**Kick-off: battery-powered spraying quadcopter, 20 litre class**

Growers with small, steep or wet fields can't bring a tractor in, and spraying by knapsack is slow and exposes the worker. We want a four-rotor spraying drone that one trained operator can run from a pickup. Plan for 1,000 machines a year.

**Flying**
- Payload: 20 kg of water-based spray.
- Own mass with battery: 23 kg. Take-off mass: 43 kg.
- Hover for 6 minutes from take-off with a full tank.
- 53.2 V nominal supply, to suit the chargers in our fleet, and 5,800 W in hover.

**Spraying**
- A full tank must be emptied within one 6 minute flight.
- The operator must be able to change droplet size from the remote control, without changing parts in the field.

**Handling**
- The battery is changed after every flight, by hand and without tools. The tank is refilled from above at the same stop.
- The arms fold by hand, with the spraying equipment still attached.
- Folded, with the propellers taken off, the machine must stand on 1,100 by 700 mm of load bed.

**Environment**
- Outdoor use in spray, rain and mud, from -10 to 40 degrees C.
- It is hosed down after work: IP65.
- Fields are rough. It must take a 3 g landing with a full tank.

The machine also needs obstacle and terrain sensing, satellite positioning and a forward camera with lamps. These are bought units.

Layout, materials, processes and suppliers are open. Please report any target that you can't meet, and don't trade it away quietly.

**Design reasoning**

**What 43 kg asks of four rotors**

43 kg is 422 N, so each rotor lifts 105 N in hover. A 914 mm propeller sweeps 0.656 m² and pushes the air down at 8.1 m/s. That takes 855 W ideally, and about 1.22 kW at the shaft with a figure of merit of 0.7. Four shafts at 85 % electrical efficiency draw 5.7 kW. A 760 mm propeller would allow shorter arms, but induced power rises as the diameter falls, to about 6.9 kW. So I take 914 mm. The motors stand 955 mm apart fore and aft, which leaves 41 mm between tips.

At 2,800 rpm, 1.22 kW is 4.2 N m. A direct-drive outrunner with a 96 by 16 mm stator gives 5 N m lasting and 9 N m peak, so no gearbox is needed. For gusts I count on 1.8 times hover thrust, 190 N a rotor. The arms and the frame are sized for that. Two 6001 bearings carry the shaft.

**Where the tank and the battery go**

The liquid is nearly half the take-off mass and it disappears in flight, so the tank sits in the middle of the frame. Slung underneath, it would need longer legs and be hard to fill. Here it drops in between two side beams and hangs by its shoulders, with the filler on top. A battery on the tank would block the filler, so it stands upright behind, in its own cradle. Electronics fill the nose.

Two rails, 164 by 20 mm, are welded under the shoulders and rest along the beams. At 3 g the liquid presses with 590 N, about 0.1 MPa on the rails. The tank's 3 mm shoulder wall bends beside them, and its stress and creep in the heat aren't worked out yet. The rails' nuts float 1.5 mm each way, because polyethylene grows more than aluminium.

**Arms that pass each other**

Each arm reaches 516 mm from hinge to motor. Folded along the flanks, front and rear arms overlap. At one height they would collide, and arms short enough to avoid that would need smaller rotors. So the rear arms lie 62 mm higher, and the side beams slope by 14 degrees to join both levels.

The front motor must also go under the rear arm. Its hinge pin therefore leans by 9 degrees: 516 mm × sin 127° × sin 9° lowers the motor by 64 mm, and the offset pin adds a little. The atomiser stalks stay on, and the front ones are turned up first.

A cross pin would leave play at the hinge, which the arm multiplies at the motor. I use a threaded collar that wedges on a 6 degree taper and draws the butt faces together. At full thrust 190 N acts 516 mm from the hinge pin, 98 N m. If the collar alone held that at the taper, 25 mm from the pin, it would carry 3.9 kN.

The tube is carbon, 40 by 37 mm. At the end of its root the moment is 84 N m and the stress 50 MPa. An aluminium tube of that size would weigh about 100 g more per arm.

**A frame that is bonded, not welded**

Four 6061 box beams, 40 by 20 by 1.5 mm, meet in milled corner nodes. Welding would soften the tempered metal and pull the hinge seats out of line. Spigots bonded and screwed in a jig keep both. The worst section of a side beam is at a tank screw: 190 N × 425 mm = 81 N m, which gives 57 MPa against a yield of about 276. The cross beams carry as much past an 8 mm hole, at about 60 MPa. The holes' edges see up to three times that, so their fatigue life is still to be calculated.

The skids are 22 by 1 mm tube with 35 mm bends. The outer fibre stretches by 11/35, or 31 %. Mild steel bears that and tempered aluminium cracks, so they are painted steel.

**Droplets set by speed**

Nozzles tie droplet size to pressure and orifice. A spinning disc sets it by speed, which the remote can command. One hangs under each motor, in the downwash, 62 mm outboard of its axis.

Emptying 20 litres in 6 minutes takes 0.83 litres a minute per disc. Flinging one litre a minute off a 45 mm radius at 16,000 rpm takes 0.0167 kg/s × 1,676 rad/s × 0.045² = 0.057 N m. So each disc needs 0.047 N m, and its motor gives 0.09 lasting. Two pumps under the tank feed the front and the rear pair, each through a flow meter. Check valves at the discs stop dripping.

**Blades**

The blades are moulded in PA6-CF30 and turn on steel sleeves, so they can be laid along the arms. At full thrust the root sees up to an estimated 68 MPa, and moist glass-filled nylon breaks at about 105. That is too close for a part that can kill when it is thrown, so I take carbon-filled nylon, which is stronger and lighter but dearer. Its margin, moist and at 40 degrees, needs the supplier's strength figure. At 4,000 rpm each blade pulls with an estimated 3.7 kN, which is 36 MPa on a 10 by 10.3 mm bearing area. Jaws of 7075 and class 10.9 screws take this pull. In double shear an M5 screw sees 3,700 N / (2 × 14.2 mm²) = 130 MPa; the sums for its bending, preload and fatigue are missing.

**Current, leads and water**

The battery holds 53.2 V × 16 Ah = 851 Wh. At 43 kg, hover draws about 110 A through a plug rated at 180. A power board behind the battery splits this to four fused arms and three fused outlets. A chafed arm lead can start a fire: a dead short of 1,000 A warms its 6 mm² of copper by about 150 degrees a second. So each arm has a slow 100 A fuse, which opens within half a second at that current. It must never blow at the arm's own peak of 82 A, 75 for the motor and 7 for the atomiser, as that would bring the machine down. The leads run through the beams, hinges and tubes, where a loose coil gives slack for folding. White 8 mm hoses hang in rings beneath.

The power board sits in a lidded bay with slit foam seals, so leads are laid in with their lugs on. A hood on a foam gasket covers the signal board and the flight controller. The pump and atomiser motors are sealed, and the rotors' controllers are potted. The rotor motors themselves are open to their cooling air, so their windings are potted too.

**Making a thousand a year**

Covers, trays, cradle, leg fittings and spray parts are injection moulded, which asks for even walls and draft. The tank is rotomoulded, because it is one large closed hollow; neck, outlet and rails are welded on. Nodes, hinges and motor parts are milled or turned. Deck and braces are laser cut, and flat gaskets are die cut.

**Assembly and service**

The frame is bonded first. Then come skids, hinge bases, cradle, trays and electronics, the tank with its pumps, the arms, the bay's leads, the covers and last, arm by arm, the atomiser and the propeller. In the field the operator pulls the plug, presses the battery's latch with a thumb and lifts the pack out. A drain plug empties the tank through the strainer's open tube, and a disc and three screws open an atomiser for cleaning.

**Check against the brief**

- Own mass 23 kg: missed. I estimate 25.9 kg.
- Payload 20 kg within 43 kg at take-off: missed. The tank holds an estimated 20.7 litres, but with 20 kg aboard the machine weighs 45.9 kg. Holding 43 kg leaves about 17 kg of spray.
- Hover power 5,800 W: missed at 45.9 kg, where it rises to about 6.4 kW. Motor torque rises to 4.5 N m, still under 5. All three misses come from 2.9 kg too much own mass, with no cheap cure: would you take 17 kg of spray a flight, or 45.9 kg at take-off, where 190 N a rotor is only 1.7 times hover thrust?
- Hover for 6 minutes: to be tested. 80 % of 851 Wh at 6.4 kW lasts 6.4 minutes, and a cold battery gives less, so for frost it needs a warmer, not yet drawn, or more capacity.
- 53.2 V: met.
- Tank emptied in one flight: discs met by calculation; pump flow to be tested.
- Droplet size from the remote: to be tested.
- Battery change without tools, filling from above: met.
- Folding by hand with spray gear on: to be tested with hoses and leads in place. The unscrewed collar passes the tongue with an estimated 0.5 mm to spare.
- Folded size: met, about 955 by 585 mm with the propellers off.
- Sensing, positioning and camera: met with bought units. One radar looks ahead and one down from the front crossbar; the nose carries a satellite receiver with two antennas and a camera with two lamps.
- IP65: to be tested. Bare windings in the open cooling air would miss it, so the rotor motors' stators are bought potted. Their lasting torque must be measured again, as potting alters the cooling and hover at 45.9 kg takes 4.5 N m.
- -10 to 40 degrees C, 3 g landing: to be tested.
- 1,000 a year: processes chosen for it; not costed.

Weak spots: a thrown blade can kill. The first batch of blades needs pull tests, and must pass a fatigue test at full thrust, moist and at 40 degrees. These tests, the potted motors' torque and a trial of the arm fuses and the flight boundary hold up the release. The open arm clips hold only for carrying, and the folded machine must be strapped for the road, with two straps, which aren't in the model yet. An arm's fuse doesn't see a weak short of less than 100 A, which can still start a fire. That stays open: the power board needs a current sensor for each arm, and each controller must report its own current for comparison. Neither is specified so far.

Four rotors leave no spare if one fails. The flight controller then stops the other three within half a second. It flies no higher than 10 m and no faster than 7 m/s, inside a boundary that on level ground lies 40 m from people, the operator included. In half a second three rotors at 190 N can drive the empty machine of 25.9 kg from 7 to 18 m/s, over 6 m. The fall from 10 m takes 1.4 s and carries it 26 m further, so 32 m in all. Down a slope of 30 degrees it falls for 3 s and lands 60 m away, so on slopes up to that the boundary lies 75 m from people below. A steeper field needs its own sum. A thrown blade can fly further than the boundary, so before release its range must be worked out and the boundary widened to match.

design.py (build123d, millimetres) builds the pieces and their assembly, and ends with product, the parts list, where each made piece names the folder of its shop programs. Its other words: bodies: what moves as one, the first standing still; joins: how the copies of a body hold; joints: a tree, each at 0 in the pose drawn; stops: copies that meet at the end of a range; cables: drawn only; order: each copy with the way it comes from, and how far; show: about six seconds of the product at work; limbs: a latch, tab or flap that bends as part of its piece; yearly: how many are made in a year; spec: the ratings, loads, sizes and flows of such a product; drives: what moves each axis; tools: tool points with their payload; balances: it walks, flies, swims or balances. Part 1 of 5:

FILE: design.py
"""Agricultural spraying quadcopter, 20 litres. The nose points to -x, the aircraft's left side to -y."""

import functools
import math

from build123d import *


# ---- Layout
MOTOR_X, MOTOR_Y = 477.5, 560
FRONT_Z, REAR_Z = 363, 425  # arm axes: folded, the rear arms lie across the front ones
ARM_ANGLE = 52
ARM_LENGTH = 516  # hinge to motor
PIVOT_OFFSET = 38  # the hinge pin stands beside the tube
FRONT, REAR, LEFT, RIGHT = -1, 1, -1, 1
CORNERS = [(FRONT, LEFT), (FRONT, RIGHT), (REAR, LEFT), (REAR, RIGHT)]
SIDES = (LEFT, RIGHT)
FOLD = {FRONT: 127, REAR: 129}  # a front arm stops with its turned-up stalk 11 clear of the rear leg
HINGE_ROLL = {FRONT: 9, REAR: 0}  # the front pins lean, so that a folding front arm takes its motor under the rear arm
PARKED = 120  # a front rotor's angle for folding, its blades laid together

# ---- Threads: pitch and clearance hole
PITCH = {3: 0.5, 4: 0.7, 5: 0.8, 6: 1}
CLEAR = {3: 3.4, 4: 4.5, 5: 5.5, 6: 6.6}
TAPPING_D, TAPPING_PILOT = 2.9, 2.3  # thread-forming screws in plastic
PORT_D, PORT_PITCH, PORT_THREAD = 10, 1, 7  # M10 x 1, for the hose fittings
HOSE_D = 8
TUBE_PLAY = 0.3  # of a moulded bore on a tube, at its narrowest
DRAFT, CORE_DRAFT, SHUT_OFF = 1, 0.6, 3  # of mouldings: outer faces; ribs, bores and deep walls; edges at which steel shuts on steel
COVE = 1.2  # in the inside corners of mouldings

# ---- Frame
BEAM_W, BEAM_H, BEAM_WALL = 20, 40, 1.5
BEAM_Y, BEAM_Z, BEAM_SLOPE, BEAM_LENGTH = 132, 394, 14, 214  # the side beams climb toward the rear
CROSS_X = {FRONT: 131, REAR: 116}
CROSS_LENGTH = 174
SPIGOT_PLAY, SPIGOT_R, SPIGOT_BORE = 0.35, 4.5, 13  # the play takes up the extrusion's scatter, and is filled with epoxy in the frame's jig
SIDE_SPIGOT_END, CROSS_SPIGOT_END = 76, 58
SIDE_SCREWS = [(run, rise) for run in (84, 100) for rise in (-12, 12)]  # along the beam from its middle, and across it
CROSS_SCREWS = (65, 80)
NODE_H, NODE_SHOULDER, NODE_INNER, NODE_END = 54, 114, 92, 171
NODE_POCKET = {FRONT: [(126, 134), (126, 103), (165, 103)], REAR: [(122, 137), (122, 103), (165, 103)]}
NODE_TOP_SCREWS = [(149, 97.5), (165, 97.5)]
NODE_COVER_SCREW = (137, 138)
SOCKET_SCREW_Y, SOCKET_SCREW_RISES, SOCKET_SCREW_X = 107, (18, 4), 165
SIGNAL_WINDOW_X, SIGNAL_WINDOW_D = 151, 11
METER_SCREW_Y = 22
ACCESS_D = 8  # the meters' screws pass one wall of their beam, and clamp the other
TANK_SLEEVE = (4.2, 6, BEAM_H)  # leads a tank screw through the side beam, apart from the leads

# ---- Arm hinge: X along the arm from the pin, Y toward the pin
BASE_BACK, BASE_FACE, BASE_W = -20, -8, 60
BASE_SCREWS = [(y, z) for y in (-24, 24) for z in (-19.5, 19.5)]
BASE_PILOT_D, BASE_PILOT_H, CABLE_BORE, CABLE_BORE_R = 30, 2, 24, 4  # the leads slide over this radius
LUG_R, LUG_GAP = 9, 35.6
KNUCKLE_R, KNUCKLE_H = 8, 32
PIN_D, PIN_HEAD_D, PIN_HEAD_H = 8, 13, 2
PIN_FLATS, PIN_SLOT = 10, (10.2, 1.2)  # the head lies in a slot of the lug, and cannot turn with its screw
TONGUE_BORE, TONGUE_D, TONGUE_END, TONGUE_ANGLE = 45.2, 51.4, 29, 70
TAPER_FROM, TAPER = 21, 6  # the collar wedges on the tongue's taper, and so draws the butt faces together
ROOT_D, ROOT_PITCH, ROOT_END, ROOT_FLANGE_D = 45, 1.5, 74, 43.6  # M45 x 1.5
ROOT_FLOOR, ROOT_CORE, ROOT_PIN_X, ROOT_PIN = 32, 34, 52, (3, 4)  # the pin clocks the tube
COLLAR_START, COLLAR_END, COLLAR_D, COLLAR_NOSE_D = 13, 74, 55, 49.5
COLLAR_GRIP, COLLAR_FLUTES, FLUTE_D, FLUTE_DEPTH = 36, 36, 8, 0.5
COLLAR_THREAD, COLLAR_TRAVEL, COLLAR_MOUTH = (51, 73), 15, 51.8
TAKE_UP = 4  # the collar can run on so far past the drawn fit: 0.42 on the taper, for 0.19 of play in the thread, 0.1 under the tongue, and wear
COLLAR_RING, COLLAR_RING_BORE, RING_GROOVE = (42.5, 1.8), 45.8, (42.8, 37, 39.4)  # an O-ring keeps the collar from shaking loose; its groove's diameter, start and end
SET_SCREW_L, DOG_D, STOP_X = 5, 2.5, 46  # ISO 4028 M4; the collar's runs in a groove of the root, and stops it ten turns out
STOP_GROOVE = (43, STOP_X - TAKE_UP - DOG_D / 2, STOP_X + COLLAR_TRAVEL + DOG_D / 2)
ARM_PLUG_X, ARM_PLUG = 76, (20, 34)  # it passes the hinge's bores

# ---- Arm and motor: X outward and Z up from where the motor axis meets the tube's
TUBE_D, TUBE_BORE, TUBE_END = 40, 37, 4
HOSE_DROP = 34
RING_AT = (-217, -277, -378, -378)  # the rings slide on before the motor mounts, and are bonded where they carry the hose best
CLAMP_FROM, CLAMP_TO, CLAMP_D, CLAMP_BORE, CLAMP_CORE = -42, 50, 47, 40.04, 38.6  # the tube butts on the step between bore and core
LOCATE_X, DIMPLE_X = -2, 15  # a dog-point screw on each side clocks the clamp on the tube
CLAMP_FLANGE = (13, 22)
EAR_W, EAR_DROP, SLIT = 18, 30, 4
PAD_W, PAD_DROP, PAD_END = 26, 34, 28  # the atomiser's seat
CLAMP_SCREWS, CLAMP_SCREW_Z = (-35, -25), -25.5
MOUNT_SCREWS = [(x, y) for x in (-22, 22) for y in (-25, 25)]
LEAD_SLOT = (5, 35, 20)  # from, to and width of the leads' way up into the box
BOX_FROM, BOX_TO, BOX_W, BOX_TOP, BOX_FLOOR, BOX_POCKET_W = -84, 42, 58, 42, 24.5, 39
BOX_GROOVES = (27, 31, 35)
LID_SCREW_X, LID_SCREW_Y, LID_T = -72, 24.5, 3
LAMP_D, LAMP_LENGTH, LAMP_SCREW_Y, LAMP_TAB = 41, 24, 5.25, 3
HUB_FLANGE_D, HUB_FLANGE_TOP, HUB_D, HUB_TOP = 84, 48, 36, 78
BEARING_BORE, BEARING_D, BEARING_W, BEARING_RING_D = 12, 28, 8, 17.1  # 6001-2RS
BEARING_Z = (46, 68)
STATOR_D, STATOR_Z = 96, (56, 72)
PHASE_HOLE_X, PHASE_HOLE_D = -28, 12
CAN_D, CAN_BORE, CAN_Z = 103.5, 100, (47, 80)
CAP_TOP, CAP_UNDER, CAP_SPIGOT, CAP_RIM_BORE, CAP_BOSS_D = 86, 83.5, 76, 97, 36
CAP_VENTS, VENT_H, VENT_CUTTER, VENT_RADII = 20, 3, 12, (46.5, 53.7)  # each vent is cut from inside and from outside the rim
SHAFT_HEAD_D, SHAFT_HEAD_H = 17, 3
PROP_SCREW_CIRCLE = 25  # four M3

# ---- Propeller
PROP_D, BLADE_PIVOT = 914, 35
PROP_CLAMP_W, PROP_FLAT, PROP_BLOCK = 35, 26, 36
JAW_T, JAW_PLAN, PLATE_PLAN, FOOT_PLAN = 3, (92, 14), (80, 12), (84, 13)  # plate and clamp step down to a thin jaw on each face of a blade: length, and width at the tips
BLADE_SLOT, PROP_TOP = (94.9, 107), 115
SLEEVE_D, SHIM_T, WAVE_GAP = 10, 0.5, 0.8  # the screw clamps only the sleeve; a wave spring presses the root between two shims, so that the blade stays where it is put
SLEEVE_PLAY = 0.06  # in the blade's reamed bore, which so bears on a wide arc
WAVE_SPRING = (10.2, 16, 0.2, 1.23)  # bore, outside, strip and free height; in its gap it gives 30 N
PAD_HALF = (BLADE_SLOT[1] - BLADE_SLOT[0] - WAVE_GAP) / 2 - SHIM_T
BLADE_Z = BLADE_SLOT[1] - SHIM_T - PAD_HALF
BLADE_EYE_R, BLADE_TONGUE = 16.5, (12, 50, 7)  # the tongue's half width at the pivot, length, half width at its end
EYE_HOLES, EYE_HOLE_CIRCLE, EYE_HOLE = 10, 22.4, (3.2, 7.5)  # across and deep: blind, under the upper shim. They even the eye's walls, and leave it its full depth between them
ROOT_RISE, BLADE_RISE, RISE_BETWEEN = 1.5, 4, (78, 115)  # the aerofoil lies above the eye's middle, and climbs between these radii, so that its pull works against the lift's bending
BLADE_RIB, BLADE_WALL, BLADE_POCKET, BLADE_POCKET_R = 3.6, 3, (15.8, 46.5), 2.4  # the slots begin round, on a circle about the pivot
# radius, leading edge (ahead, up), trailing edge (behind, up), thickness
BLADE_ROWS = [(38, 13, 0.5, 13, -0.5, 4), (60, 18, 1.5, 19, -2, 5), (78, 21, 2.5, 26, -5, 5), (96, 22.5, 3, 36, -9, 5), (115, 24, 2, 54, -16, 5),
              (230, 21.5, 1.5, 42, -11, 4.2), (345, 18.5, 0.5, 30, -7.5, 3.2), (PROP_D / 2, 15.5, -0.5, 17.5, -4.5, 2.2)]

# ---- Atomiser, in the arm's axes
SHOE_FROM, SHOE_TO, SHOE_W, SHOE_FLOOR, SHOE_BOTTOM = -18, 31, 33, -37, -40
SHOE_SCREWS = [(x, y) for x in (-2, 21) for y in (-5.5, 5.5)]
STALK_PIVOT, STALK_FOOT = (0, -73), (33, -186)
STALK_FOLD, STALK_HEAD, STALK_GAP = 90, 9, 9  # the stalk folds in under the arm; its head's two flats stop on ledges of the shoe, between which the lead passes
DISC_SPRING, DISC_SPRING_SET, DISC_SPRINGS = (5.2, 10, 0.5, 0.75), 0.57, 4  # bore, outside, thickness, free height; in series they press the shoe on the stalk with 310 N
NUT_CUP = (10.4, 13.4, 5)  # bore, outside and height of the rim round each of the stalk's nuts
ATOMISER_X = 62
ATOMISER_CAP_D, ATOMISER_CAP_Z = 48, (-198, -186)
ATOMISER_MOTOR_D, ATOMISER_MOTOR_Z = 45, (-224, -198)
ATOMISER_SCREW_R, ATOMISER_SHAFT_D = 16, 5
FEED_X, FEED_D = 31, 5  # the feed pipe, outboard of the motor
COVER_D, COVER_TOP_D, COVER_Z = 95, 72, (-248, -236)
DISC_D, DISC_Z, DISC_HUB_TOP, DISC_GROOVES = 90, (-252, -249), -243.5, 24
GALLERY, GALLERY_FLOOR, GALLERY_WALL = (12, 22), -241, 1.5  # a groove round the shaft, which takes the liquid to the disc's middle, and lies open when the cover is off
GALLERY_GASKET, GALLERY_GASKET_SET = (7, 26), 1.6  # the motor's face presses it on the groove
FEED_BLOCK, FEED_BLOCK_TOP, SPIGOT_D, SPIGOT_END = 13.4, -222, 7.2, -228.5  # the feed pipe only plugs into the cover
DUCT_END, DUCT_Z = 39, -234
FEED_SEAL, FEED_GLAND, FEED_COLLAR = (7, 2), (10.4, 4.3), (10, 1.5)  # O-ring; its seat in the block, and the pipe's collar over it, each as diameter and length
JETS, JET_D, JET_R = 6, 1.5, 9.5
INLET_X, INLET_Z, PASSAGE_Z, VALVE_L = 17, -182, -193, 12
PLUG_X, PLUG_D, PLUG_THREAD = (6.5, 101), 6, 6  # a plug at each end of the passage, and one in the cover's duct, let a brush through

# ---- Tank
TANK_WALL, TANK_R = 3, 7
TANK_TOP, TANK_FRONT, TANK_REAR, TANK_BOTTOM = 533, -142, 122, 138
TANK_GAP = 8  # shoulder over the side beams
RAIL_L, RAIL_FLOOR = 164, 4  # a rail under each shoulder lies all along its side beam, and is as wide; both are welded on in a jig that copies the frame
TANK_SCREWS = [(run, 1) for run in (-52, 52)]  # along the beam, and outboard of its middle
TANK_NUT, NUT_FLOAT = (18, 10, 2), 1.5  # each nut floats so far each way in its pocket, as the tank grows 1 mm in 25 degrees
TANK_PANELS, PANEL_FOOT, PANEL_Y, BELLY_Y = [(-90, -36), (-12, 42)], 286, 120.5, 116  # two raised panels on each side; they run up into the shoulder
FILLER_AT, FILLER_TILT, FILLER_BOSS_D, FILLER_BOSS_R = (-3, 72, 555), 9, 111, 5
NECK_D, NECK_PITCH, NECK_BORE, NECK_H = 100, 3, 84, 19  # M100 x 3
FILLER_CAP_D, FILLER_CAP_H = 122, 24
OUTLET_X, OUTLET_D, OUTLET_SPIGOT, OUTLET_BORE, OUTLET_END = 46, 34, 27, 22, 124
GASKET_T, GASKET_SET, FOAM_T, FOAM_SET = 2, 1.7, 3, 2  # free and squeezed: rubber at the outlet, foam in the cap

# ---- Pumps, on the outlet's axis
PUMP_Z, PUMP_HALF, PUMP_D, CHAMBER_D, CHAMBER_DEPTH = 82, 38, 54, 32, 15
PUMP_THREAD_D, PUMP_THREAD_PITCH, PUMP_SCREW_R = 42, 2, 23.5
PUMP_W, PUMP_BOTTOM, PUMP_SHOULDER = 50, -24, 27
PUMP_PORT = (30, 9, PUMP_W / 2)  # along the pump, above its axis, and to the side
DRAIN_D, DRAIN_PITCH, DRAIN_THREAD = 16, 1.5, 10  # M16 x 1.5; it opens into the strainer, so that it flushes the dirt out and empties the tank, however blocked the mesh is
STRAINER_D, STRAINER_RIM, STRAINER_FOOT, STRAINER_ROOM = 20, (29.8, 1.5), (-12, -9), 26  # a tube, open at both ends; the pumps draw from the room round it
PUMP_MOTOR_L, PUMP_SHAFT_D, PUMP_FLANGE_T = 34, 6, 4
PUMP_SEAL, PUMP_GROOVE = (34, 2.5), (40.6, 2)  # O-ring; its groove's outside and depth
IMPELLER_SEAT, IMPELLER_FLOOR = 30, 2  # the shaft's end along the pump, and the wall that the screw clamps

# ---- Covers
WALL = 2
NOSE_X, NOSE_Y, NOSE_BACK, CHIN_Z, CHIN_X, CHIN_DRAFT = -341, 138, -143.5, 299, -332, 1.5
NOSE_SEAM = [(-345, 336), (-337, 336), (-310, 366), (-261, 377), (-192, 391), (-100, 391)]
LEDGE_Z, LEDGE_BEVEL, LEDGE_R, DOME_R = 408, 4.5, 4, 9
CROWN_AT, CROWN_ROWS = (-203, 32), [(84, 440.5), (104, 424), (119, 373)]  # the crown is turned about an axis across the aircraft, at (x, z); ridge, shoulder and foot, as (y, radius)
NAPE = [(-197, 62, 472.6), (-160, 73, 464), (-160, 84, 470.5)]  # a dent in the crown: its front corner, and the foot and the brink of its flank
CAMERA_DENT = [(NOSE_X, 33, 352), (NOSE_X + 2.6, 34, 336), (NOSE_X, 43, 336)]
CANOPY_LEAN, BACK_LEAN = 12, 14  # the canopy leaves its mould, and its screws go in, leaning forward; so its back leans further
CANOPY_SCREWS, SCREW_FLOOR = [(-323.5, 53, 352), (-253, 121, 375)], 4
CANOPY_SILL = (106, 396.5)  # the back ends over the deck: half width, and height
ANTENNA_AT = (-156, 154.5, 425)
DECK_POST, DRAIN_AT, POST_HEAD = (-285, 55), (-308, 45), 13  # a post is hollow up to its head
TAIL_X, TAIL_Y, TAIL_FRONT, TAIL_TOP = 302, 142, 124, 480
TAIL_SEAM = [(100, 455), (178, 455), (192, 466), (310, 466)]
TAIL_SCREW, TRAY_WALL_END = (296, 25), 190
SOCKET_AT, SOCKET_BODY, SOCKET_FLANGE, SOCKET_SCREW_RUN = (224, -114), (32, 17), (48, 22), 20
COVER_PLAY, BRACKET_RIB = 1, 2.8  # the socket sits on a bracket of the cradle, which takes the plug's pull to the frame; the cover lifts off over it

# ---- Battery and cradle: sizes at the cradle's flanges. Both narrow downward by the draft
BATTERY_X, BATTERY_L, BATTERY_W, BATTERY_Z = 177, 91, 173, (303, 542)
CRADLE_WALL, CRADLE_PLAY, CRADLE_TOP = 3.2, 0.5, 498
CRADLE_LUG = (232, 50)
LATCH_X, LATCH_ROOT, LATCH_TOP = (0, 24), 430, 514  # on the right, released by the thumb
CATCH_Z, CATCH_W, CATCH_REACH, CATCH_RAKE = (473, 486), 14, 3, 10  # the battery's catch snaps into a window of the latch; both are raked, so that a pull draws it further in

# ---- Landing gear
SKID_D, SKID_WALL, SKID_R, SKID_Z = 22, 1, 35, 18  # mild steel, as aluminium cracks in bends this tight
LEG_SPLAY = 10
LEG_RAKE = {FRONT: 25.5, REAR: 21}
TEE_AT = {FRONT: (273, 130, 197), REAR: (271, 133, 273)}
LEG_ABOVE_TEE = {FRONT: 160, REAR: 132}
SKID_ARCH = [(-254, 166, SKID_Z), (-168, 152, 111), (172, 163, 111), (269, 181, SKID_Z)]
SOCKET_D, SOCKET_DEPTH, SOCKET_FLATS, TEE_FLATS, BAR_FLATS, BOLT_PAD = 29, 38, 28, 29.4, 25, 10
TEE_ENDS = (-26, 18)
SOCKET_PLATE, SOCKET_CHEEK, SOCKET_Y = 4, 3.2, (94, 116)  # a plate on the node's end and a foot under it; two cheeks run from the plate to the tube
BAR_D, BAR_WALL, BAR_GAP, BAR_BOLT = 18, 1, 15, 24  # the bar ends BAR_GAP short of the leg's axis
FOOT_D, FOOT_L = 36, 34
CLIP_X = {FRONT: 26, REAR: 29}  # clear of the unscrewed collars
CLIP_W, CLIP_SCREW_RISE, CLIP_SEAT, CLIP_FOOT, CLIP_HEEL = 18, 13, 4, 19, -5
CLIP_CELLS, CLIP_RIB, CLIP_RIM, CLIP_BACK, CLIP_WEB = 4, 2, 2.4, 3.6, 2  # the lattice: cells in each of its two rows, their ribs, the rim round them and behind the tube, and the web between both faces
CLIP_CATCH, CLIP_R, CLIP_SHIFT, CLIP_LIP = 17.9, 23.9, 1.2, 20  # half the mouth; the outside is set back, so that the jaws taper

# ---- Electronics
DECK_Z, DECK_T, BOARD_T = FRONT_Z + NODE_H / 2, 3, 1.6
# Two braces from under the cross beam carry the deck's tip, so that it rings far above the rotors and their blades
BRACE_T, BRACE_ANGLE, BRACE_W, BRACE_BEND, BRACE_REACH, BRACE_EDGE, CLINCH_HOLE = 2, 22, (28, 16), 13, 141, 8, 5.4  # widths at foot and tip; lengths from the foot's screws
SIGNAL_BOARD, SIGNAL_BOARD_AT, SIGNAL_HOLES = (56, 150), (-204, 0), [(x, y) for x in (-24, 24) for y in (-42.5, 42.5)]
POWER_BOARD, POWER_BOARD_AT, POWER_HOLES = (48, 150), (264, 0, 408), [(x, y) for x in (-20, 20) for y in (-64, 0, 64)]
STANDOFF_H, TAPE_T, THERMAL_T = 6, 2, 0.5
RADAR_X, RADAR_Z, RADAR = -306, 222, (15, 104, 70)
CAMERA_SCREW = (20, 312)
# The camera's housing, from its face back, about its seat: x, top, then as (y, z) its widest place, the tip of a lamp's pod and the bridge between the pods
CAMERA_ROWS = [(-26, 8.5, (46, -15), (42.5, -36), (22, -23)), (-22, 9, (48, -15), (44, -38), (22, -25)), (-14, 9.5, (46.5, -12), (40, -30), (20, -23)), (-5, 10, (41, -5), (34, -19), (18, -16))]
RADAR_SCREW_Y, HEIGHT_RADAR_X, HEIGHT_RADAR_Z, RADAR_MOUNT_TOP = 44, -264, (171, 184), 210
RADAR_PIN_Y, RADAR_MOUNT_END, RADAR_MOUNT_RIBS = 15, -234, (-36, -21, 21, 36)
GROMMETS = [(-255, 0, CHIN_Z + WALL), (-165, 0, FRONT_Z - NODE_H / 2)]
# Modules, as (middle of the underside, size). Two stand on foam tape; the two warm ones hang under the deck, which leads their heat into the frame.
WARM_MODULE = (30, 36, 18)
TAPED = {"Flight controller": ((-259, 0, DECK_Z + DECK_T + TAPE_T), (44, 72, 20)), "Satellite receiver": ((-292, 0, CHIN_Z + WALL + TAPE_T), (44, 60, 18))}
COOLED = {name: ((SIGNAL_BOARD_AT[0], side * 25, DECK_Z - THERMAL_T - WARM_MODULE[2]), WARM_MODULE) for name, side in (("Power module", LEFT), ("Radio modem", RIGHT))}
MODULES = TAPED | COOLED
# Sockets on the boards, as (x, y) from each board's middle
SIGNAL_SOCKETS = {"supply": (4, -62), "arm 1": (21, -52), "arm 2": (21, 52), "arm 3": (21, -33), "arm 4": (21, 33), "pump 1": (21, -11), "pump 2": (21, 11), "meter 1": (8, -11), "meter 2": (8, 11),
                  "radar 1": (8, 30), "radar 2": (8, 49), "camera": (-6, 50), "satellite": (-21, -28), "radio": (-21, 29), "battery": (-21, 55), "controller": (-21, 0)}
POWER_SOCKETS = {"auxiliary": (19.5, -19), "pump 1": (-19.5, -19), "pump 2": (-19.5, 19)}
# Screw terminals, minus and plus. They are staggered, so that each lug lies flat and its lead runs straight out of the bay's end; the battery's stand higher, and their leads pass over the others
TERMINALS = {"battery": {-1: (-8.5, 0), 1: (8.5, 0)},
             **{f"arm {k + 1}": {-1: (-17, side * 36), 1: (6.5, side * 36)} if end == FRONT else {-1: (-6.5, side * 50), 1: (17, side * 50)} for k, (end, side) in enumerate(CORNERS)}}
ARM_TERMINAL, BATTERY_TERMINAL = (4, 10, 6, 3, 4.435), (6, 13, 16, 4, 3.4)  # thread, side, height, pins in a row and their pitch; the arm's is a Wuerth REDCUBE 74650194
TERMINAL_PIN, TERMINAL_HOLE, TERMINAL_FLOOR = (1.1, 2.6), 1.85, 1  # a pin's side and length
ARM_FUSE, FUSE_X, FUSE_Y = (10, 16, 6), 6.5, 19  # one for each arm, between the battery's terminals and the arms'
ARM_LUG, BATTERY_LUG = (4.3, 9, 1.4, 19, 5.5, 3.6, 9), (6.4, 12, 2, 24, 7.5, 5.5, 11)  # hole, width, palm, reach from the screw, tube, bore, barrel: for 6 and 16 mm2
POWER_LEADS = {"battery": 8, "auxiliary": 3.5, "pump 1": 3.5, "pump 2": 3.5, **{f"arm {k}": 5.5 for k in range(1, 5)}}  # diameters
# The signal board's leads pass the deck in one row, as (diameter, y)
SLOT_X, SLOT = -162, (18, 146)
SIGNAL_LEADS = {"supply": (4.5, -53), "arm 1": (3.5, -62), "arm 2": (3.5, 62), "arm 3": (3.5, -44), "arm 4": (3.5, 44), "pump 1": (3, -12), "pump 2": (3, 12), "meter 1": (3, -4), "meter 2": (3, 4),
                "radar 1": (3, 22), "radar 2": (3, 29), "camera": (3, 36), "satellite": (3, -30), "radio": (3, 53), "battery": (3, 69)}
# A hood shuts in signal board and flight controller, and a lidded bay the power board; foam seals each rim and grips each lead
HOOD_PLAN, HOOD_TOP, HOOD_RIM, HOOD_SCREWS = [(-147, 81), (-236, 81), (-262, 45), (-288, 45)], 440, 4, [(-190, 87), (-274, 51)]
BAY_X, BAY_Y, BAY_TOP, BAY_LID_T = (236.5, 291.5), 86, 448, 3
BAY_SCREWS = [(x, y) for x in (BAY_X[0] - 4, BAY_X[1] + 4) for y in (-76, 0, 76)]
# Each end wall has a window, open at the top, and a slit foam seal in a pocket: the leads are laid in from above with their lugs and plugs on, and the lid goes on last
SEAL_T, SEAL_SET, SEAL_Y, BAY_END_WALL = 6, 4.4, 81.8, 8.4  # free, and squeezed at its pocket's mouth
SEAL_W, SEAL_FOOT, SEAL_LIP, SEAL_SQUEEZE, SEAL_SLIT = 51, 409, 2, 1.2, 0.3  # the seal is wider than its pocket by the squeeze on each side, which shuts the slits
PLUG_LEAD_Z = 441
SLACK_R, SLACK_PITCH, SLACK_TURNS, SLACK_FROM = 14, 68, 4, -372  # the leads lie in a loose coil in each arm tube, which gives 100 mm for folding

X, Y, Z = Vector(1, 0, 0), Vector(0, 1, 0), Vector(0, 0, 1)
UP = (Align.CENTER, Align.CENTER, Align.MIN)
DOWN = (Align.CENTER, Align.CENTER, Align.MAX)


# ---- Places
def sin(degrees):
    return math.sin(math.radians(degrees))


def cos(degrees):
    return math.cos(math.radians(degrees))


def tan(degrees):
    return math.tan(math.radians(degrees))


def arm_z(end):
    return FRONT_Z if end == FRONT else REAR_Z


def arm_place(end, side):
    return Pos(end * MOTOR_X, side * MOTOR_Y, arm_z(end)) * Rot(0, 0, math.degrees(math.atan2(side * sin(ARM_ANGLE), end * cos(ARM_ANGLE))))


def hand(end, side):
    """1 where the hinge pin lies on the arm's +Y side; these two rotors turn clockwise."""
    return end * side


def hinge_place(end, side):
    return arm_place(end, side) * Pos(-ARM_LENGTH, 0, 0) * Rot(90 - (90 + HINGE_ROLL[end]) * hand(end, side), 0, 0)


def beam_place(side):
    return Pos(0, side * BEAM_Y, BEAM_Z) * Rot(0, -BEAM_SLOPE, 0)


def spot(place, *point):
    return (place * Pos(*point)).position


def way(place, direction):
    return spot(place, *direction) - place.position


def facing(at, direction):
    """A place whose Z points along direction: where a screw's head looks."""
    return Location(Plane(origin=Vector(at), z_dir=Vector(direction)))


def ring_of(radius, count, start=0):
    return [(radius * cos(start + 360 * k / count), radius * sin(start + 360 * k / count)) for k in range(count)]


def leg_place(end, side):
    """At the tee: Z runs up the leg, X is the way of its bolts."""
    x, y, z = TEE_AT[end]
    up = Vector(-end * sin(LEG_RAKE[end]) * cos(LEG_SPLAY), -side * sin(LEG_SPLAY), cos(LEG_RAKE[end]) * cos(LEG_SPLAY))
    return Location(Plane(origin=(end * x, side * y, z), x_dir=(Y * -side).cross(up), z_dir=up))


ARMS = [arm_place(*corner) for corner in CORNERS]
HINGES = [hinge_place(*corner) for corner in CORNERS]
LEGS = [leg_place(*corner) for corner in CORNERS]
FILLER = Pos(*FILLER_AT) * Rot(-FILLER_TILT, 0, 0)
PUMP = Pos(OUTLET_X, 0, PUMP_Z)


# ---- Features that many pieces share
def rod(d, at, along, length):
    return Solid.make_cylinder(d / 2, length, Plane(origin=Vector(at), z_dir=Vector(along)))


def drill(d, at, along, depth):
    add(rod(d, at, along, depth), mode=Mode.SUBTRACT)


def tap(d, at, along, depth):
    """A blind thread, and its core hole three pitches deeper."""
    drill(d, at, along, depth)
    drill(d - PITCH[d], at, along, depth + 3 * PITCH[d])


def block(x0, x1, y0, y1, z0, z1):
    return Solid.make_box(abs(x1 - x0), abs(y1 - y0), abs(z1 - z0), Plane((min(x0, x1), min(y0, y1), min(z0, z1))))


def outline(points, radius=0):
    """A sketch through points; a third number rounds that corner, radius rounds the others."""
    with BuildSketch() as sketch:
        turn = sum(a[0] * b[1] - b[0] * a[1] for a, b in zip(points, [*points[1:], points[0]]))
        Polygon(*[p[:2] for p in points[::1 if turn > 0 else -1]], align=None)
        for p in points:
            if r := p[2] if len(p) > 2 else radius:
                fillet(sketch.vertices().sort_by_distance((*p[:2], 0))[0], r)
    return sketch.sketch


def both_sides(half):
    """Closes the points of the right half into a symmetric outline."""
    return [*half, *[(p[0], -p[1], *p[2:]) for p in half[::-1] if p[1]]]


def plan(sketch, z0, z1, mode=Mode.ADD):
    extrude(Plane.XY.offset(z0) * sketch, amount=z1 - z0, dir=Z, mode=mode)


def profile(sketch, y0, y1, mode=Mode.ADD):
    """Extrudes a sketch in (x, z) along Y."""
    extrude(Plane.XZ.offset(-y0) * sketch, amount=y1 - y0, dir=Y, mode=mode)


def section(sketch, x0, x1, mode=Mode.ADD):
    """Extrudes a sketch in (y, z) along X."""
    extrude(Plane.YZ.offset(x0) * sketch, amount=x1 - x0, dir=X, mode=mode)


def turn(points, mode=Mode.ADD):
    """Revolves (diameter, z) points about Z."""
    revolve(Plane.XZ * outline([(p[0] / 2, *p[1:]) for p in points]), Axis.Z, mode=mode)


def drafted(sketch, start, stop, plane=Plane.XY, angle=DRAFT):
    """Extrudes a sketch from start to stop along the plane's normal. Its sides lean in by the angle as they go."""
    base, along = plane.offset(start), plane.z_dir * math.copysign(1, stop - start)
    prisms = [Solid.extrude(face, along * abs(stop - start)) for face in (base * sketch).faces()]
    return Compound([prism.draft([face for face in prism.faces() if abs(face.normal_at().dot(along)) < 0.5], Plane(origin=base.origin, z_dir=along), angle) for prism in prisms])


def parted(sketch, low, parting, high, plane=Plane.XY, angle=DRAFT):
    """A sketch on the parting, drafted to both sides."""
    return drafted(sketch, parting, low, plane, angle).fuse(drafted(sketch, parting, high, plane, angle))


def coved(room, opening):
    """Rounds the sharp edges of a hollow, but for those at the end where it is open."""
    room = room.solid()
    mouth = room.faces().sort_by(Axis((0, 0, 0), opening))[-1].edges()
    sides = {edge: [face for face in room.faces() if edge in face.edges()] for edge in room.edges() if edge not in mouth}
    return room.fillet(COVE, [edge for edge, (a, b) in sides.items() if a.normal_at(edge @ 0.5).get_angle(b.normal_at(edge @ 0.5)) > 25])


def peg(d, at, along, length, angle=CORE_DRAFT):
    """A boss or a core pin, which narrows from d as it goes; a negative angle widens it."""
    return Solid.make_cone(d / 2, d / 2 - length * tan(angle), length, Plane(origin=Vector(at), z_dir=Vector(along)))


def cored(d, at, along, depth, angle=CORE_DRAFT):
    add(peg(d, at, along, depth, angle), mode=Mode.SUBTRACT)


def oblong(x0, x1, y0, y1, radius=0):
    return outline([(x0, y0), (x1, y0), (x1, y1), (x0, y1)], radius)


def facet(a, b, c):
    """The plane through three corners, as (point, normal), looking away from the middle of the aircraft."""
    normal = (Vector(b) - Vector(a)).cross(Vector(c) - Vector(a)).normalized()
    return a, tuple(normal * math.copysign(1, normal.dot(Vector(a) - Vector(0, 0, FRONT_Z))))


def wall(a, b):
    return facet((*a, 0), (*b, 0), (*a, 1))


def hewn(facets):
    """The solid behind planes, each given as (point, outward normal)."""
    solid = block(-500, 500, -300, 300, -300, 700)
    for point, normal in facets:
        solid = solid.split(Plane(origin=Vector(point), z_dir=Vector(normal)), Keep.BOTTOM)
    return solid


def faceted(facets, inset=0, stock=None):
    """Trims stock by each facet and by its mirror image."""
    solid = stock or block(-500, 500, -300, 300, 0, 700)
    for point, normal in facets:
        for side in SIDES if abs(normal[1]) > 1e-6 else (RIGHT,):
            plane = Plane(origin=(point[0], side * point[1], point[2]), z_dir=(normal[0], side * normal[1], normal[2]))
            solid = solid.split(plane.offset(-inset), Keep.BOTTOM)
    return solid


def softened(core, radius, inset):
    """Grows a body that is drawn smaller by the radius, which so rounds all its creases."""
    return offset(core, radius - inset, kind=Kind.ARC, mode=Mode.PRIVATE)


# ---- Tank: facets as (point, outward normal), for the right half
TANK_UNDER = BEAM_Z + (BEAM_H / 2 + TANK_GAP) / cos(BEAM_SLOPE)
SHOULDER_FACETS = [
    ((0, 0, TANK_TOP), (0, 0, 1)), ((TANK_FRONT, 0, 0), (-1, 0, 0)), ((TANK_REAR, 0, 0), (1, 0, 0)),
    facet((-96, 0, TANK_TOP), (-96, 87, TANK_TOP), (TANK_FRONT, 0, 517)),
    facet((84, 0, TANK_TOP), (84, 87, TANK_TOP), (TANK_REAR, 0, 523)),
    facet((-96, 87, TANK_TOP), (84, 87, TANK_TOP), (-97, 166, 465)),
    facet((-96, 87, TANK_TOP), (TANK_FRONT, 83, 517), (-97, 166, 465)),
    wall((TANK_FRONT, 124), (-97, 166)), wall((-97, 166), (77, 156)), wall((77, 156), (TANK_REAR, 128)),
    ((0, 0, 397), (0, 0, -1)), ((0, 0, TANK_UNDER), (sin(BEAM_SLOPE), 0, -cos(BEAM_SLOPE))), ((80, 0, 442), (sin(40), 0, -cos(40)))]
BELLY_DRAFT = 0.3
BELLY_FACETS = [
    ((0, 0, 480), (0, 0, 1)), ((0, 0, TANK_BOTTOM), (0, 0, -1)),
    ((-119, 0, 400), (-1, 0, -sin(BELLY_DRAFT))), ((104, 0, 450), (1, 0, -sin(BELLY_DRAFT))), ((0, BELLY_Y, 420), (0, 1, -sin(BELLY_DRAFT))),
    ((-108, 120, 400), (-1, 1, -sin(BELLY_DRAFT))), ((76, 120, 420), (1, 1, -sin(BELLY_DRAFT))),
    ((0, 120, 162), (0, sin(35), -cos(35))), ((-118, 0, 166), (-sin(30), 0, -cos(30))), ((92, 0, 152), (sin(35), 0, -cos(35))),
    ((76, 120, 178), (0.45, 0.55, -1))]
PANEL_FACETS = [[((0, 0, 470), (0, 0, 1)), ((0, 0, PANEL_FOOT), (0, 0, -1)), ((0, PANEL_Y, 420), (0, 1, -sin(BELLY_DRAFT))),
                 ((start, 0, 420), (-1, 0, -sin(BELLY_DRAFT))), ((stop, 0, 420), (1, 0, -sin(BELLY_DRAFT)))] for start, stop in TANK_PANELS]
RAILS = [beam_place(side) * Pos(0, 0, BEAM_H / 2) * Rot(0, 0, 90 - 90 * side) for side in SIDES]
TANK_FIXINGS = [rail * Pos(*at) for rail in RAILS for at in TANK_SCREWS]


def rounded_body(facets, inset):
    return softened(faceted(facets, TANK_R), TANK_R, inset)


def filler_boss(inset):
    # Tapered by a little more than it leans, so that it leaves the mould
    low, high = (FILLER_BOSS_D - 2 * inset + 2 * depth * math.tan(math.radians(FILLER_TILT + 0.5)) for depth in (75, inset))
    with BuildPart() as boss:
        turn([(0, -75), (low, -75), (high, -inset, FILLER_BOSS_R - inset), (0, -inset)])
    return boss.part


def grown_shoulder(lumps, inset):
    with BuildPart() as body:
        add(rounded_body(SHOULDER_FACETS, inset))
        for lump in lumps:
            add(lump)
            if inset:  # the melt runs round the mould's ridges
                fillet(body.edges(Select.NEW), inset)
    return body.part


@functools.cache
def tank_body(inset=0):
    with BuildPart() as body:
        add(grown_shoulder([rounded_body(BELLY_FACETS, inset)], inset))
        add(grown_shoulder([*[rounded_body(facets, inset) for facets in PANEL_FACETS], FILLER * filler_boss(inset)], inset))
    return body.part


def make_tank():
    with BuildPart() as tank:
        add(tank_body())
        add(tank_body(TANK_WALL), mode=Mode.SUBTRACT)
        drill(NECK_BORE + 8, spot(FILLER, 0, 0, 1), way(FILLER, -Z), 6)
        drill(OUTLET_SPIGOT, (OUTLET_X, 0, TANK_BOTTOM - 1), Z, 6)
    return tank.part


# ---- Nose: facets for the right half
CHEEK = ((NOSE_X + 1, 56, 360), (-1, 1, -0.16))
CHIN = ((CHIN_X, 0, CAMERA_SCREW[1]), (-cos(CHIN_DRAFT), 0, -sin(CHIN_DRAFT)))
SEAM_Z, FRONT_FLOOR = NOSE_SEAM[-1][1], FRONT_Z - NODE_H / 2
FLANK = ((0, NOSE_Y, SEAM_Z), (0, cos(DRAFT), -sin(DRAFT)))
CANOPY_PULL = Vector(-sin(CANOPY_LEAN), 0, cos(CANOPY_LEAN))
CANOPY_BACK = ((NOSE_BACK, 0, 395), (cos(BACK_LEAN), 0, sin(BACK_LEAN)))
DOME_FACETS = [CHEEK, CANOPY_BACK, ((NOSE_X, 0, 0), (-1, 0, 0)), facet((NOSE_X, 0, 356), (NOSE_X, 1, 356), (-318, 0, 446)), facet((-318, 0, 446), (-318, 1, 446), (-296, 0, 462.5)), ((0, 0, 310), (0, 0, -1))]
LEDGE_SLOPE = ((-189, 0, LEDGE_Z), (-sin(6), 0, cos(6)))
LOBE_PLAN = [(-192, NOSE_Y), (-134, 187), (-124, 186), (-116, 173), (-116, 150), (NOSE_BACK, 124), (-192, 110)]


def leaning(a, b, z, angle):
    """A facet over the line from a to b at height z. It looks to the line's left, and leans back by the angle."""
    out = Z.cross(Vector(*b) - Vector(*a)).normalized()
    return (*a, z), tuple(out * cos(angle) + Z * sin(angle))


def sunk(facets, depth):
    return [(tuple(Vector(point) - Vector(normal).normalized() * depth), normal) for point, normal in facets]


def dent(corners, inset):
    """The room in front of a sloping floor and its two flanks."""
    top, foot, brink = corners
    floor, flank = (Vector(facet(*three)[1]) for three in (((top[0], 0, top[2]), top, foot), corners))
    return faceted([(top, tuple(normal * -math.copysign(1, normal.dot(floor)))) for normal in (floor, flank)], -inset)


def dome(inset):
    (x, z), (_, (shoulder_y, shoulder_r), (foot_y, foot_r)) = CROWN_AT, CROWN_ROWS
    half = [*CROWN_ROWS, (2 * foot_y - shoulder_y, 2 * foot_r - shoulder_r), (2 * foot_y - shoulder_y, 250)]
    with BuildPart() as crown:
        with BuildSketch(Plane.XY.offset(z)):
            with Locations((x, 0)):
                add(offset(outline(both_sides([(-radius, y) for y, radius in half])), -DOME_R, kind=Kind.INTERSECTION, mode=Mode.PRIVATE))
        revolve(axis=Axis((x, 0, z), Y), revolution_arc=180)
    with BuildPart() as body:
        add(softened(faceted(DOME_FACETS, DOME_R, crown.part.solid()), DOME_R, inset))
        add([dent(NAPE, inset), dent(CAMERA_DENT, inset)], mode=Mode.SUBTRACT)
    return body.part


def ledge(inset):
    """The dome stands on it."""
    (x, _, z), slope = LEDGE_SLOPE
    bevel = ((x, NOSE_Y - LEDGE_BEVEL, z), tuple(Vector(slope) + Y))
    facets = [((0, 0, LEDGE_Z), (0, 0, 1)), LEDGE_SLOPE, bevel, ((0, NOSE_Y, SEAM_Z), (0, cos(DRAFT), sin(DRAFT))), *sunk([CHEEK], 0.4), *sunk([CANOPY_BACK], 4), ((-318, 0, 0), (-1, 0, 0)), ((0, 0, 340), (0, 0, -1))]
    return softened(faceted(facets, LEDGE_R), LEDGE_R, inset)


def lobe(inset):
    """The ledge runs out into it over the right hinge. It carries an antenna's boss."""
    sides = [leaning(a, b, SEAM_Z, DRAFT if a == LOBE_PLAN[0] else BACK_LEAN) for a, b in zip(LOBE_PLAN, LOBE_PLAN[1:] + LOBE_PLAN[:1])]
    facets = [*sides, leaning(*LOBE_PLAN[:2], LEDGE_Z - LEDGE_BEVEL, 45), ((0, 0, LEDGE_Z + 0.4), (0, 0, 1)), ((0, 0, SEAM_Z - 2 * LEDGE_R), (0, 0, -1))]
    top = Vector(ANTENNA_AT)
    with BuildPart() as body:
        add(softened(hewn(sunk(facets, LEDGE_R)), LEDGE_R, inset))
        add(peg(23.6 - 2 * inset, top + CANOPY_PULL * 4, -CANOPY_PULL, 36, -DRAFT) & block(-200, -100, 100, 200, LEDGE_Z - 8 - inset, top.Z - SCREW_FLOOR * inset / WALL))
    return body.part


def canopy_body(inset):
    with BuildPart() as body:
        add(dome(inset))
        add(ledge(inset))
        add([right := lobe(inset), mirror(right, Plane.XZ, mode=Mode.PRIVATE)])
    return body.part


def under_seam(seam, lift=0):
    return outline([*[(x, z + lift) for x, z in seam], (seam[-1][0], 200), (seam[0][0], 200)])


CANOPY_SEATS = [Vector(x, side * y, z) for x, y, z in CANOPY_SCREWS for side in SIDES]
ANTENNA_HOLES = [(CLEAR[6], (ANTENNA_AT[0], side * ANTENNA_AT[1], ANTENNA_AT[2]), -Z, SCREW_FLOOR + 1) for side in SIDES]


def under_sill():
    return drafted(oblong(NOSE_BACK - 9, 0, -CANOPY_SILL[0], CANOPY_SILL[0]), CANOPY_SILL[1], 380, angle=-SHUT_OFF).solid()


def make_canopy(drilled=True):
    with BuildPart() as hollow:
        add([canopy_body(WALL), under_sill()])
        profile(under_seam(NOSE_SEAM, 0.2), -220, 220)
        for at in CANOPY_SEATS:
            cored(9.4, at, CANOPY_PULL, 75, -CORE_DRAFT)
    with BuildPart() as canopy:
        add(canopy_body(0))
        add(hollow.part, mode=Mode.SUBTRACT)
        for at in CANOPY_SEATS:
            cored(6, at + CANOPY_PULL * SCREW_FLOOR, CANOPY_PULL, 80, -CORE_DRAFT)
            drill(CLEAR[3], at, CANOPY_PULL, SCREW_FLOOR)
        for hole in ANTENNA_HOLES * drilled:
            drill(*hole)
    return canopy.part


def on_facet(face, near, side):
    """A place on a facet of the tray, Z looking out."""
    plane = Plane(origin=face[0], z_dir=face[1])
    at, out = (Vector(v.X, side * v.Y, v.Z) for v in (Vector(near).project_to_plane(plane), plane.z_dir))
    return Location(Plane(origin=at, x_dir=Z.cross(out), z_dir=out))


AERIALS = [*[on_facet(CHEEK, (-299, 91, 320), side) for side in SIDES], on_facet(FLANK, (-234, NOSE_Y, 323), LEFT)]
CAMERA = Pos(*CHIN[0]) * Rot(0, -CHIN_DRAFT, 0)
NOSE_TRAY_HOLES = [*[(CLEAR[6], place.position, way(place, -Z), WALL + 1) for place in AERIALS], *[(TAPPING_PILOT, at, -CANOPY_PULL, 11) for at in CANOPY_SEATS],
                   *[(d, spot(CAMERA, 0, side * CAMERA_SCREW[0], 0), way(CAMERA, X), WALL + 1) for d, side in ((CLEAR[3], LEFT), (6, 0), (CLEAR[3], RIGHT))]]


def nose_tub(inset):
    """Deep under the dome, and shallow under the frame."""
    walls = [CHEEK, CHIN, FLANK]
    with BuildPart() as tub:
        for floors in ([((0, 0, CHIN_Z), (0, 0, -1)), ((-247, 0, CHIN_Z), (sin(34), 0, -cos(34)))], [((0, 0, FRONT_FLOOR - WALL), (0, 0, -1))]):
            room = faceted([*walls, *floors], inset)
            add(coved(room, Z) if inset == WALL else room)
    return tub.part


def beside_nodes(end, floor):
    """In (x, z): the room in which a tray has no side walls."""
    return outline([(end * TRAY_WALL_END, floor), (end * (TRAY_WALL_END + 100 * tan(SHUT_OFF)), floor + 100), (0, floor + 100), (0, floor)])


def tray_tab(end, side, floor):
    """It is screwed under the node."""
    x, y = NODE_COVER_SCREW
    plan(outline([(end * a, side * b) for a, b in [(180, 124), (x - 8, 124), (x - 8, y + 9), (150, y + 9), (180, NOSE_Y - 1)]]), floor - WALL, floor)
    drill(CLEAR[4], (end * x, side * y, floor), -Z, WALL)


def post(x, y, top, d):
    shoulder = top - POST_HEAD
    add(peg(d, (x, y, shoulder), -Z, shoulder - CHIN_Z - 1, -CORE_DRAFT))
    cored(d - 3, (x, y, shoulder - WALL), -Z, shoulder - CHIN_Z, -CORE_DRAFT)

def make_nose_tray(drilled=True):
    floor = FRONT_FLOOR
    with BuildPart() as tray:
        add(nose_tub(0))
        add([nose_tub(WALL), block(-146, 600, -200, 200, 0, 800)], mode=Mode.SUBTRACT)
        profile(under_seam(NOSE_SEAM), -200, 200, Mode.INTERSECT)
        profile(beside_nodes(FRONT, floor), -200, 200, Mode.SUBTRACT)
        for side in SIDES:
            tray_tab(FRONT, side, floor)
            add(arm_place(FRONT, side) * block(BASE_BACK - ARM_LENGTH - 0.5, -ARM_LENGTH, side * 4, -side * 60, -40, 0), mode=Mode.SUBTRACT)  # the leaning hinge base dips here
            plan(outline([(-242, side * 84, 12), (-242, side * 127, 12), (-200, side * 127), (-190, side * 121), (-140, side * 121), (-140, side * 84)]), 280, floor + 0.5, Mode.SUBTRACT)  # the leg passes here
            add(drafted(outline([(-x, side * y) for x, y in [(191, 136.8), (179.8, 124.2), (182, 122.3), (195, 136.8)]]), floor - 1, SEAM_Z - 1, angle=CORE_DRAFT))  # cheek beside the hinge
            x, y = DECK_POST[0], side * DECK_POST[1]
            post(x, y, DECK_Z, 9.2)
            add(peg(6.4, (x, y, DECK_Z - POST_HEAD), Z, POST_HEAD))
            drill(TAPPING_PILOT, (x, y, DECK_Z), -Z, 10)
            drill(4, (DRAIN_AT[0], side * DRAIN_AT[1], CHIN_Z), Z, WALL)
        for at in CANOPY_SEATS:
            x = at.X + 1.2  # the leaning screw runs aft in its post
            post(x, at.Y, at.Z, 8)
            add(drafted(oblong(x - 3.8, x + 3.8, at.Y - 3, at.Y + 3, 2.8), at.Z - POST_HEAD, at.Z + 2, angle=CORE_DRAFT) & hewn([(at, CANOPY_PULL)]))
        for at in GROMMETS:
            drill(16, at, -Z, WALL)
        for hole in NOSE_TRAY_HOLES * drilled:
            drill(*hole)
    return tray.part


# ---- Tail
CRADLE_L = BATTERY_L + 2 * (CRADLE_WALL + CRADLE_PLAY)
CRADLE_W = BATTERY_W + 2 * (CRADLE_WALL + CRADLE_PLAY)
REAR_FLOOR, REAR_SEAT, TAIL_RIM = REAR_Z - NODE_H / 2, REAR_Z + NODE_H / 2, TAIL_SEAM[-1][1]
TAIL_PLAN = [(TAIL_FRONT, 140), (118, 160, 10), (118, 198, 9), (190, TAIL_Y), (246, TAIL_Y, 6), (TAIL_X, 86, 6)]
COVER_SEATS = [(Vector(x, side * y, z), d) for (x, y), z, d in ((NODE_COVER_SCREW, REAR_SEAT, 4), (TAIL_SCREW, TAIL_RIM, 3)) for side in SIDES]


def inset_outline(half, inset):
    edge = outline(both_sides(half))
    return offset(edge, -inset, kind=Kind.INTERSECTION, mode=Mode.PRIVATE) if inset else edge


def round_cradle():
    """In plan: what cover and tray leave free, the latch's way included."""
    back, wide, (start, stop) = BATTERY_X + CRADLE_L / 2 + 0.5, CRADLE_W / 2 + 0.5, (BATTERY_X + x for x in LATCH_X)
    return outline([(100, -wide), (back, -wide), (back, wide), (stop + 2, wide), (stop + 2, wide + 5), (start - 2, wide + 5), (start - 2, wide), (100, wide)])


def socket_flange(play=0):
    long, wide = (size / 2 + play for size in SOCKET_FLANGE)
    return outline(both_sides([(-long, wide), (long, wide)]), 4 + play)


def cover_body(inset):
    slopes = [((0, 0, TAIL_TOP), (0, 0, 1)), ((0, TAIL_Y - 3, TAIL_TOP), (0, sin(20), cos(20))), ((252, 0, TAIL_TOP), (sin(6), 0, cos(6)))]
    return faceted(slopes, inset, drafted(inset_outline(TAIL_PLAN, inset), REAR_SEAT - 1, TAIL_TOP + 1, angle=CORE_DRAFT).solid())


def cover_opening():
    return drafted(round_cradle(), TAIL_SEAM[0][1], TAIL_TOP + 2, angle=-SHUT_OFF)


def make_rear_cover():
    with BuildPart() as hollow:
        add(cover_body(WALL))
        profile(under_seam(TAIL_SEAM, 0.2), -220, 220)
        for at, d in COVER_SEATS:
            cored(2 * d + 3.6, at, Z, 40, -DRAFT)
    with BuildPart() as cover:
        add(cover_body(0))
        add([hollow.part, cover_opening()], mode=Mode.SUBTRACT)
        plan(Pos(*SOCKET_AT) * socket_flange(COVER_PLAY), 470, 490, Mode.SUBTRACT)
        for at, d in COVER_SEATS:
            cored(2 * d, at + Z * SCREW_FLOOR, Z, 40, -DRAFT)
            drill(CLEAR[d], at, Z, SCREW_FLOOR)
    return cover.part


def bay_outline():
    return outline(both_sides([(x, BAY_Y) for x in BAY_X]), 2)


def tail_tub(inset):
    return drafted(inset_outline([(140, TAIL_Y), *TAIL_PLAN[-2:]], inset), TAIL_RIM, REAR_FLOOR - WALL + inset)


def make_rear_tray():
    floor, middle, (front, rear), stop = REAR_FLOOR, POWER_BOARD_AT[0], BAY_X, BAY_TOP + FOAM_SET
    towers = [*[(x, y, stop) for x, y in BAY_SCREWS], *[(TAIL_SCREW[0], side * TAIL_SCREW[1], TAIL_RIM) for side in SIDES]]
    pockets = [oblong(front + WALL, rear - WALL, side * SEAL_Y - SEAL_SET / 2, side * SEAL_Y + SEAL_SET / 2) for side in SIDES]
    with BuildPart() as bay:
        add(drafted(bay_outline(), BAY_TOP, floor - 1, angle=-CORE_DRAFT))
        for x, y, top in towers:  # each is joined to the walls beside it
            if x < middle:
                add(drafted(outline([(x - 3.6, y - 3.8, 3.4), (front + 1, y - 3.8), (front + 1, y + 3.8), (x - 3.6, y + 3.8, 3.4)]), top, floor - 1, angle=-CORE_DRAFT))
            else:
                add(drafted(oblong(rear - 1, TAIL_X, y - 3.8, y + 3.8), BAY_TOP, floor - 1, angle=-CORE_DRAFT))
                add(drafted(oblong(rear + 0.6, TAIL_X, y - 3.5, y + 3.5), BAY_TOP, top, angle=CORE_DRAFT))
        add(block(front - 0.3, rear, -BAY_Y, BAY_Y, BAY_TOP, TAIL_RIM), mode=Mode.SUBTRACT)
        add(tail_tub(WALL / 2), mode=Mode.INTERSECT)
        add(coved(drafted(oblong(front + WALL, rear - WALL, BAY_END_WALL - BAY_Y, BAY_Y - BAY_END_WALL), BAY_TOP, floor, angle=CORE_DRAFT), Z), mode=Mode.SUBTRACT)
        for side, pocket in zip(SIDES, pockets):
            add(drafted(pocket, BAY_TOP, SEAL_FOOT, angle=CORE_DRAFT), mode=Mode.SUBTRACT)
            add(drafted(oblong(front + WALL + SEAL_LIP, rear - WALL - SEAL_LIP, side * (BAY_Y - BAY_END_WALL - 3), side * (BAY_Y + 3)), BAY_TOP, SEAL_FOOT + SEAL_LIP, angle=CORE_DRAFT), mode=Mode.SUBTRACT)
    with BuildPart() as tray:
        add(tail_tub(0))
        add(coved(tail_tub(WALL), Z), mode=Mode.SUBTRACT)
        profile(beside_nodes(REAR, floor), -200, 200, Mode.SUBTRACT)
        plan(round_cradle(), floor - WALL, floor, Mode.SUBTRACT)
        for side in SIDES:
            tray_tab(REAR, side, floor)
            plan(outline([(100, side * 86), (100, side * 127), (205, side * 127), (205, side * 130), (247, side * 130, 14), (247, side * 90), (226, side * 90), (226, side * 86)]), floor - WALL, floor, Mode.SUBTRACT)  # the leg passes here
            add(drafted(outline([(x, side * y) for x, y in [(191, 140.6), (179, 129.3), (181, 127.2), (195, 140.6)]]), floor - 1, TAIL_SEAM[0][1] - 1, angle=CORE_DRAFT))  # cheek beside the hinge
            drill(CLEAR[3], (CRADLE_LUG[0], side * CRADLE_LUG[1], floor), -Z, WALL)
        add(bay.part)
        for pocket in pockets:  # hollow under each seal
            add(drafted(pocket, floor - WALL, SEAL_FOOT - WALL), mode=Mode.SUBTRACT)
        for x, y in POWER_HOLES:
            add(peg(6.2, (middle + x, y, floor), Z, POWER_BOARD_AT[2] - floor))
            drill(TAPPING_PILOT, (middle + x, y, POWER_BOARD_AT[2]), -Z, 9.5)
        for x, y, top in towers:
            cored(5.8, (x + (x < middle) * 0.4, y, floor - WALL), Z, top - POST_HEAD - floor + WALL)
            drill(TAPPING_PILOT, (x, y, top), -Z, 11)
    return tray.part


# ---- Frame
def box_section():
    with BuildSketch() as sketch:
        Rectangle(BEAM_W, BEAM_H)
        Rectangle(BEAM_W - 2 * BEAM_WALL, BEAM_H - 2 * BEAM_WALL, mode=Mode.SUBTRACT)
    return sketch.sketch


def fold_axis(end, side):
    """The hinge pin, and the sense in which the arm folds about it."""
    return Axis(spot(hinge_place(end, side), 0, PIVOT_OFFSET, 0), way(hinge_place(end, side), Z))


def folded_tube(end):
    """A point on the axis of the folded right arm, and the way in which that runs."""
    pin, arm = fold_axis(end, RIGHT), arm_place(end, RIGHT)
    about = Axis((0, 0, 0), pin.direction)
    return pin.position + (arm.position - pin.position).rotate(about, FOLD[end]), way(arm, X).rotate(about, FOLD[end])


def clip_place(end, side):
    """On the beam's face, square to the folded tube. Y runs outward; the front clips are turned over."""
    along = folded_tube(end)[1]
    return (Pos(end * CLIP_X[end], side * (BEAM_Y + BEAM_W / 2), BEAM_Z + end * CLIP_X[end] * tan(BEAM_SLOPE)) * Rot(0, -math.degrees(math.atan(along.Z / along.X)), 0)
            * Rot(0, 0, 90 - 90 * side) * Rot(0, 90 - 90 * end, 0))


def side_beam_holes(side):
    """(diameter, at, along, depth)"""
    face = side * BEAM_W / 2
    holes = [(CLEAR[4], (end * run, face, rise), Y * -side, 3) for end in (FRONT, REAR) for run, rise in SIDE_SCREWS]
    holes += [(6, spot(beam_place(side).inverse() * clip_place(end, side), 0, 0, up * CLIP_SCREW_RISE), Y * -side, 3) for end in (FRONT, REAR) for up in (-1, 1)]
    return holes + [(TANK_SLEEVE[1] + 0.1, (run, side * out, BEAM_H / 2), -Z, BEAM_H + 1) for run, out in TANK_SCREWS]


def make_side_beam(side):
    with BuildPart() as beam:
        section(box_section(), -BEAM_LENGTH / 2, BEAM_LENGTH / 2)
        for hole in side_beam_holes(side):
            drill(*hole)
    return beam.part


CROSS_BEAM_HOLES = [(CLEAR[4], (0, side * y, BEAM_H / 2), -Z, BEAM_H + 1) for side in SIDES for y in CROSS_SCREWS]
CROSS_BEAM_HOLES += [(d, (0, side * METER_SCREW_Y, up * BEAM_H / 2), Z * -up, 3) for side in SIDES for d, up in ((ACCESS_D, 1), (CLEAR[4], -1))]


def make_cross_beam():
    with BuildPart() as beam:
        profile(box_section(), -CROSS_LENGTH / 2, CROSS_LENGTH / 2)
        for hole in CROSS_BEAM_HOLES:
            drill(*hole)
    return beam.part


def node_frames(end, side):
    """The hinge's and the side beam's places in a node's own axes, whose origin is the aircraft's middle at arm height."""
    down = Pos(0, 0, -arm_z(end))
    return down * hinge_place(end, side), down * beam_place(side)


def node_jig_holes(end, side):
    """Holes that run across the node: (diameter, at, along, depth, tapped)."""
    hinge, beam = node_frames(end, side)
    holes = [(SPIGOT_BORE, spot(beam, end * SIDE_SPIGOT_END, 0, 0), way(beam, X * end), 64, False)]
    holes += [(5, (end * NODE_END, side * SOCKET_SCREW_Y, rise), X * -end, 12, True) for rise in SOCKET_SCREW_RISES]
    if end == FRONT:
        holes.append((SIGNAL_WINDOW_D, (end * SIGNAL_WINDOW_X, side * NODE_INNER, 0), Y * side, 17, False))
    return holes
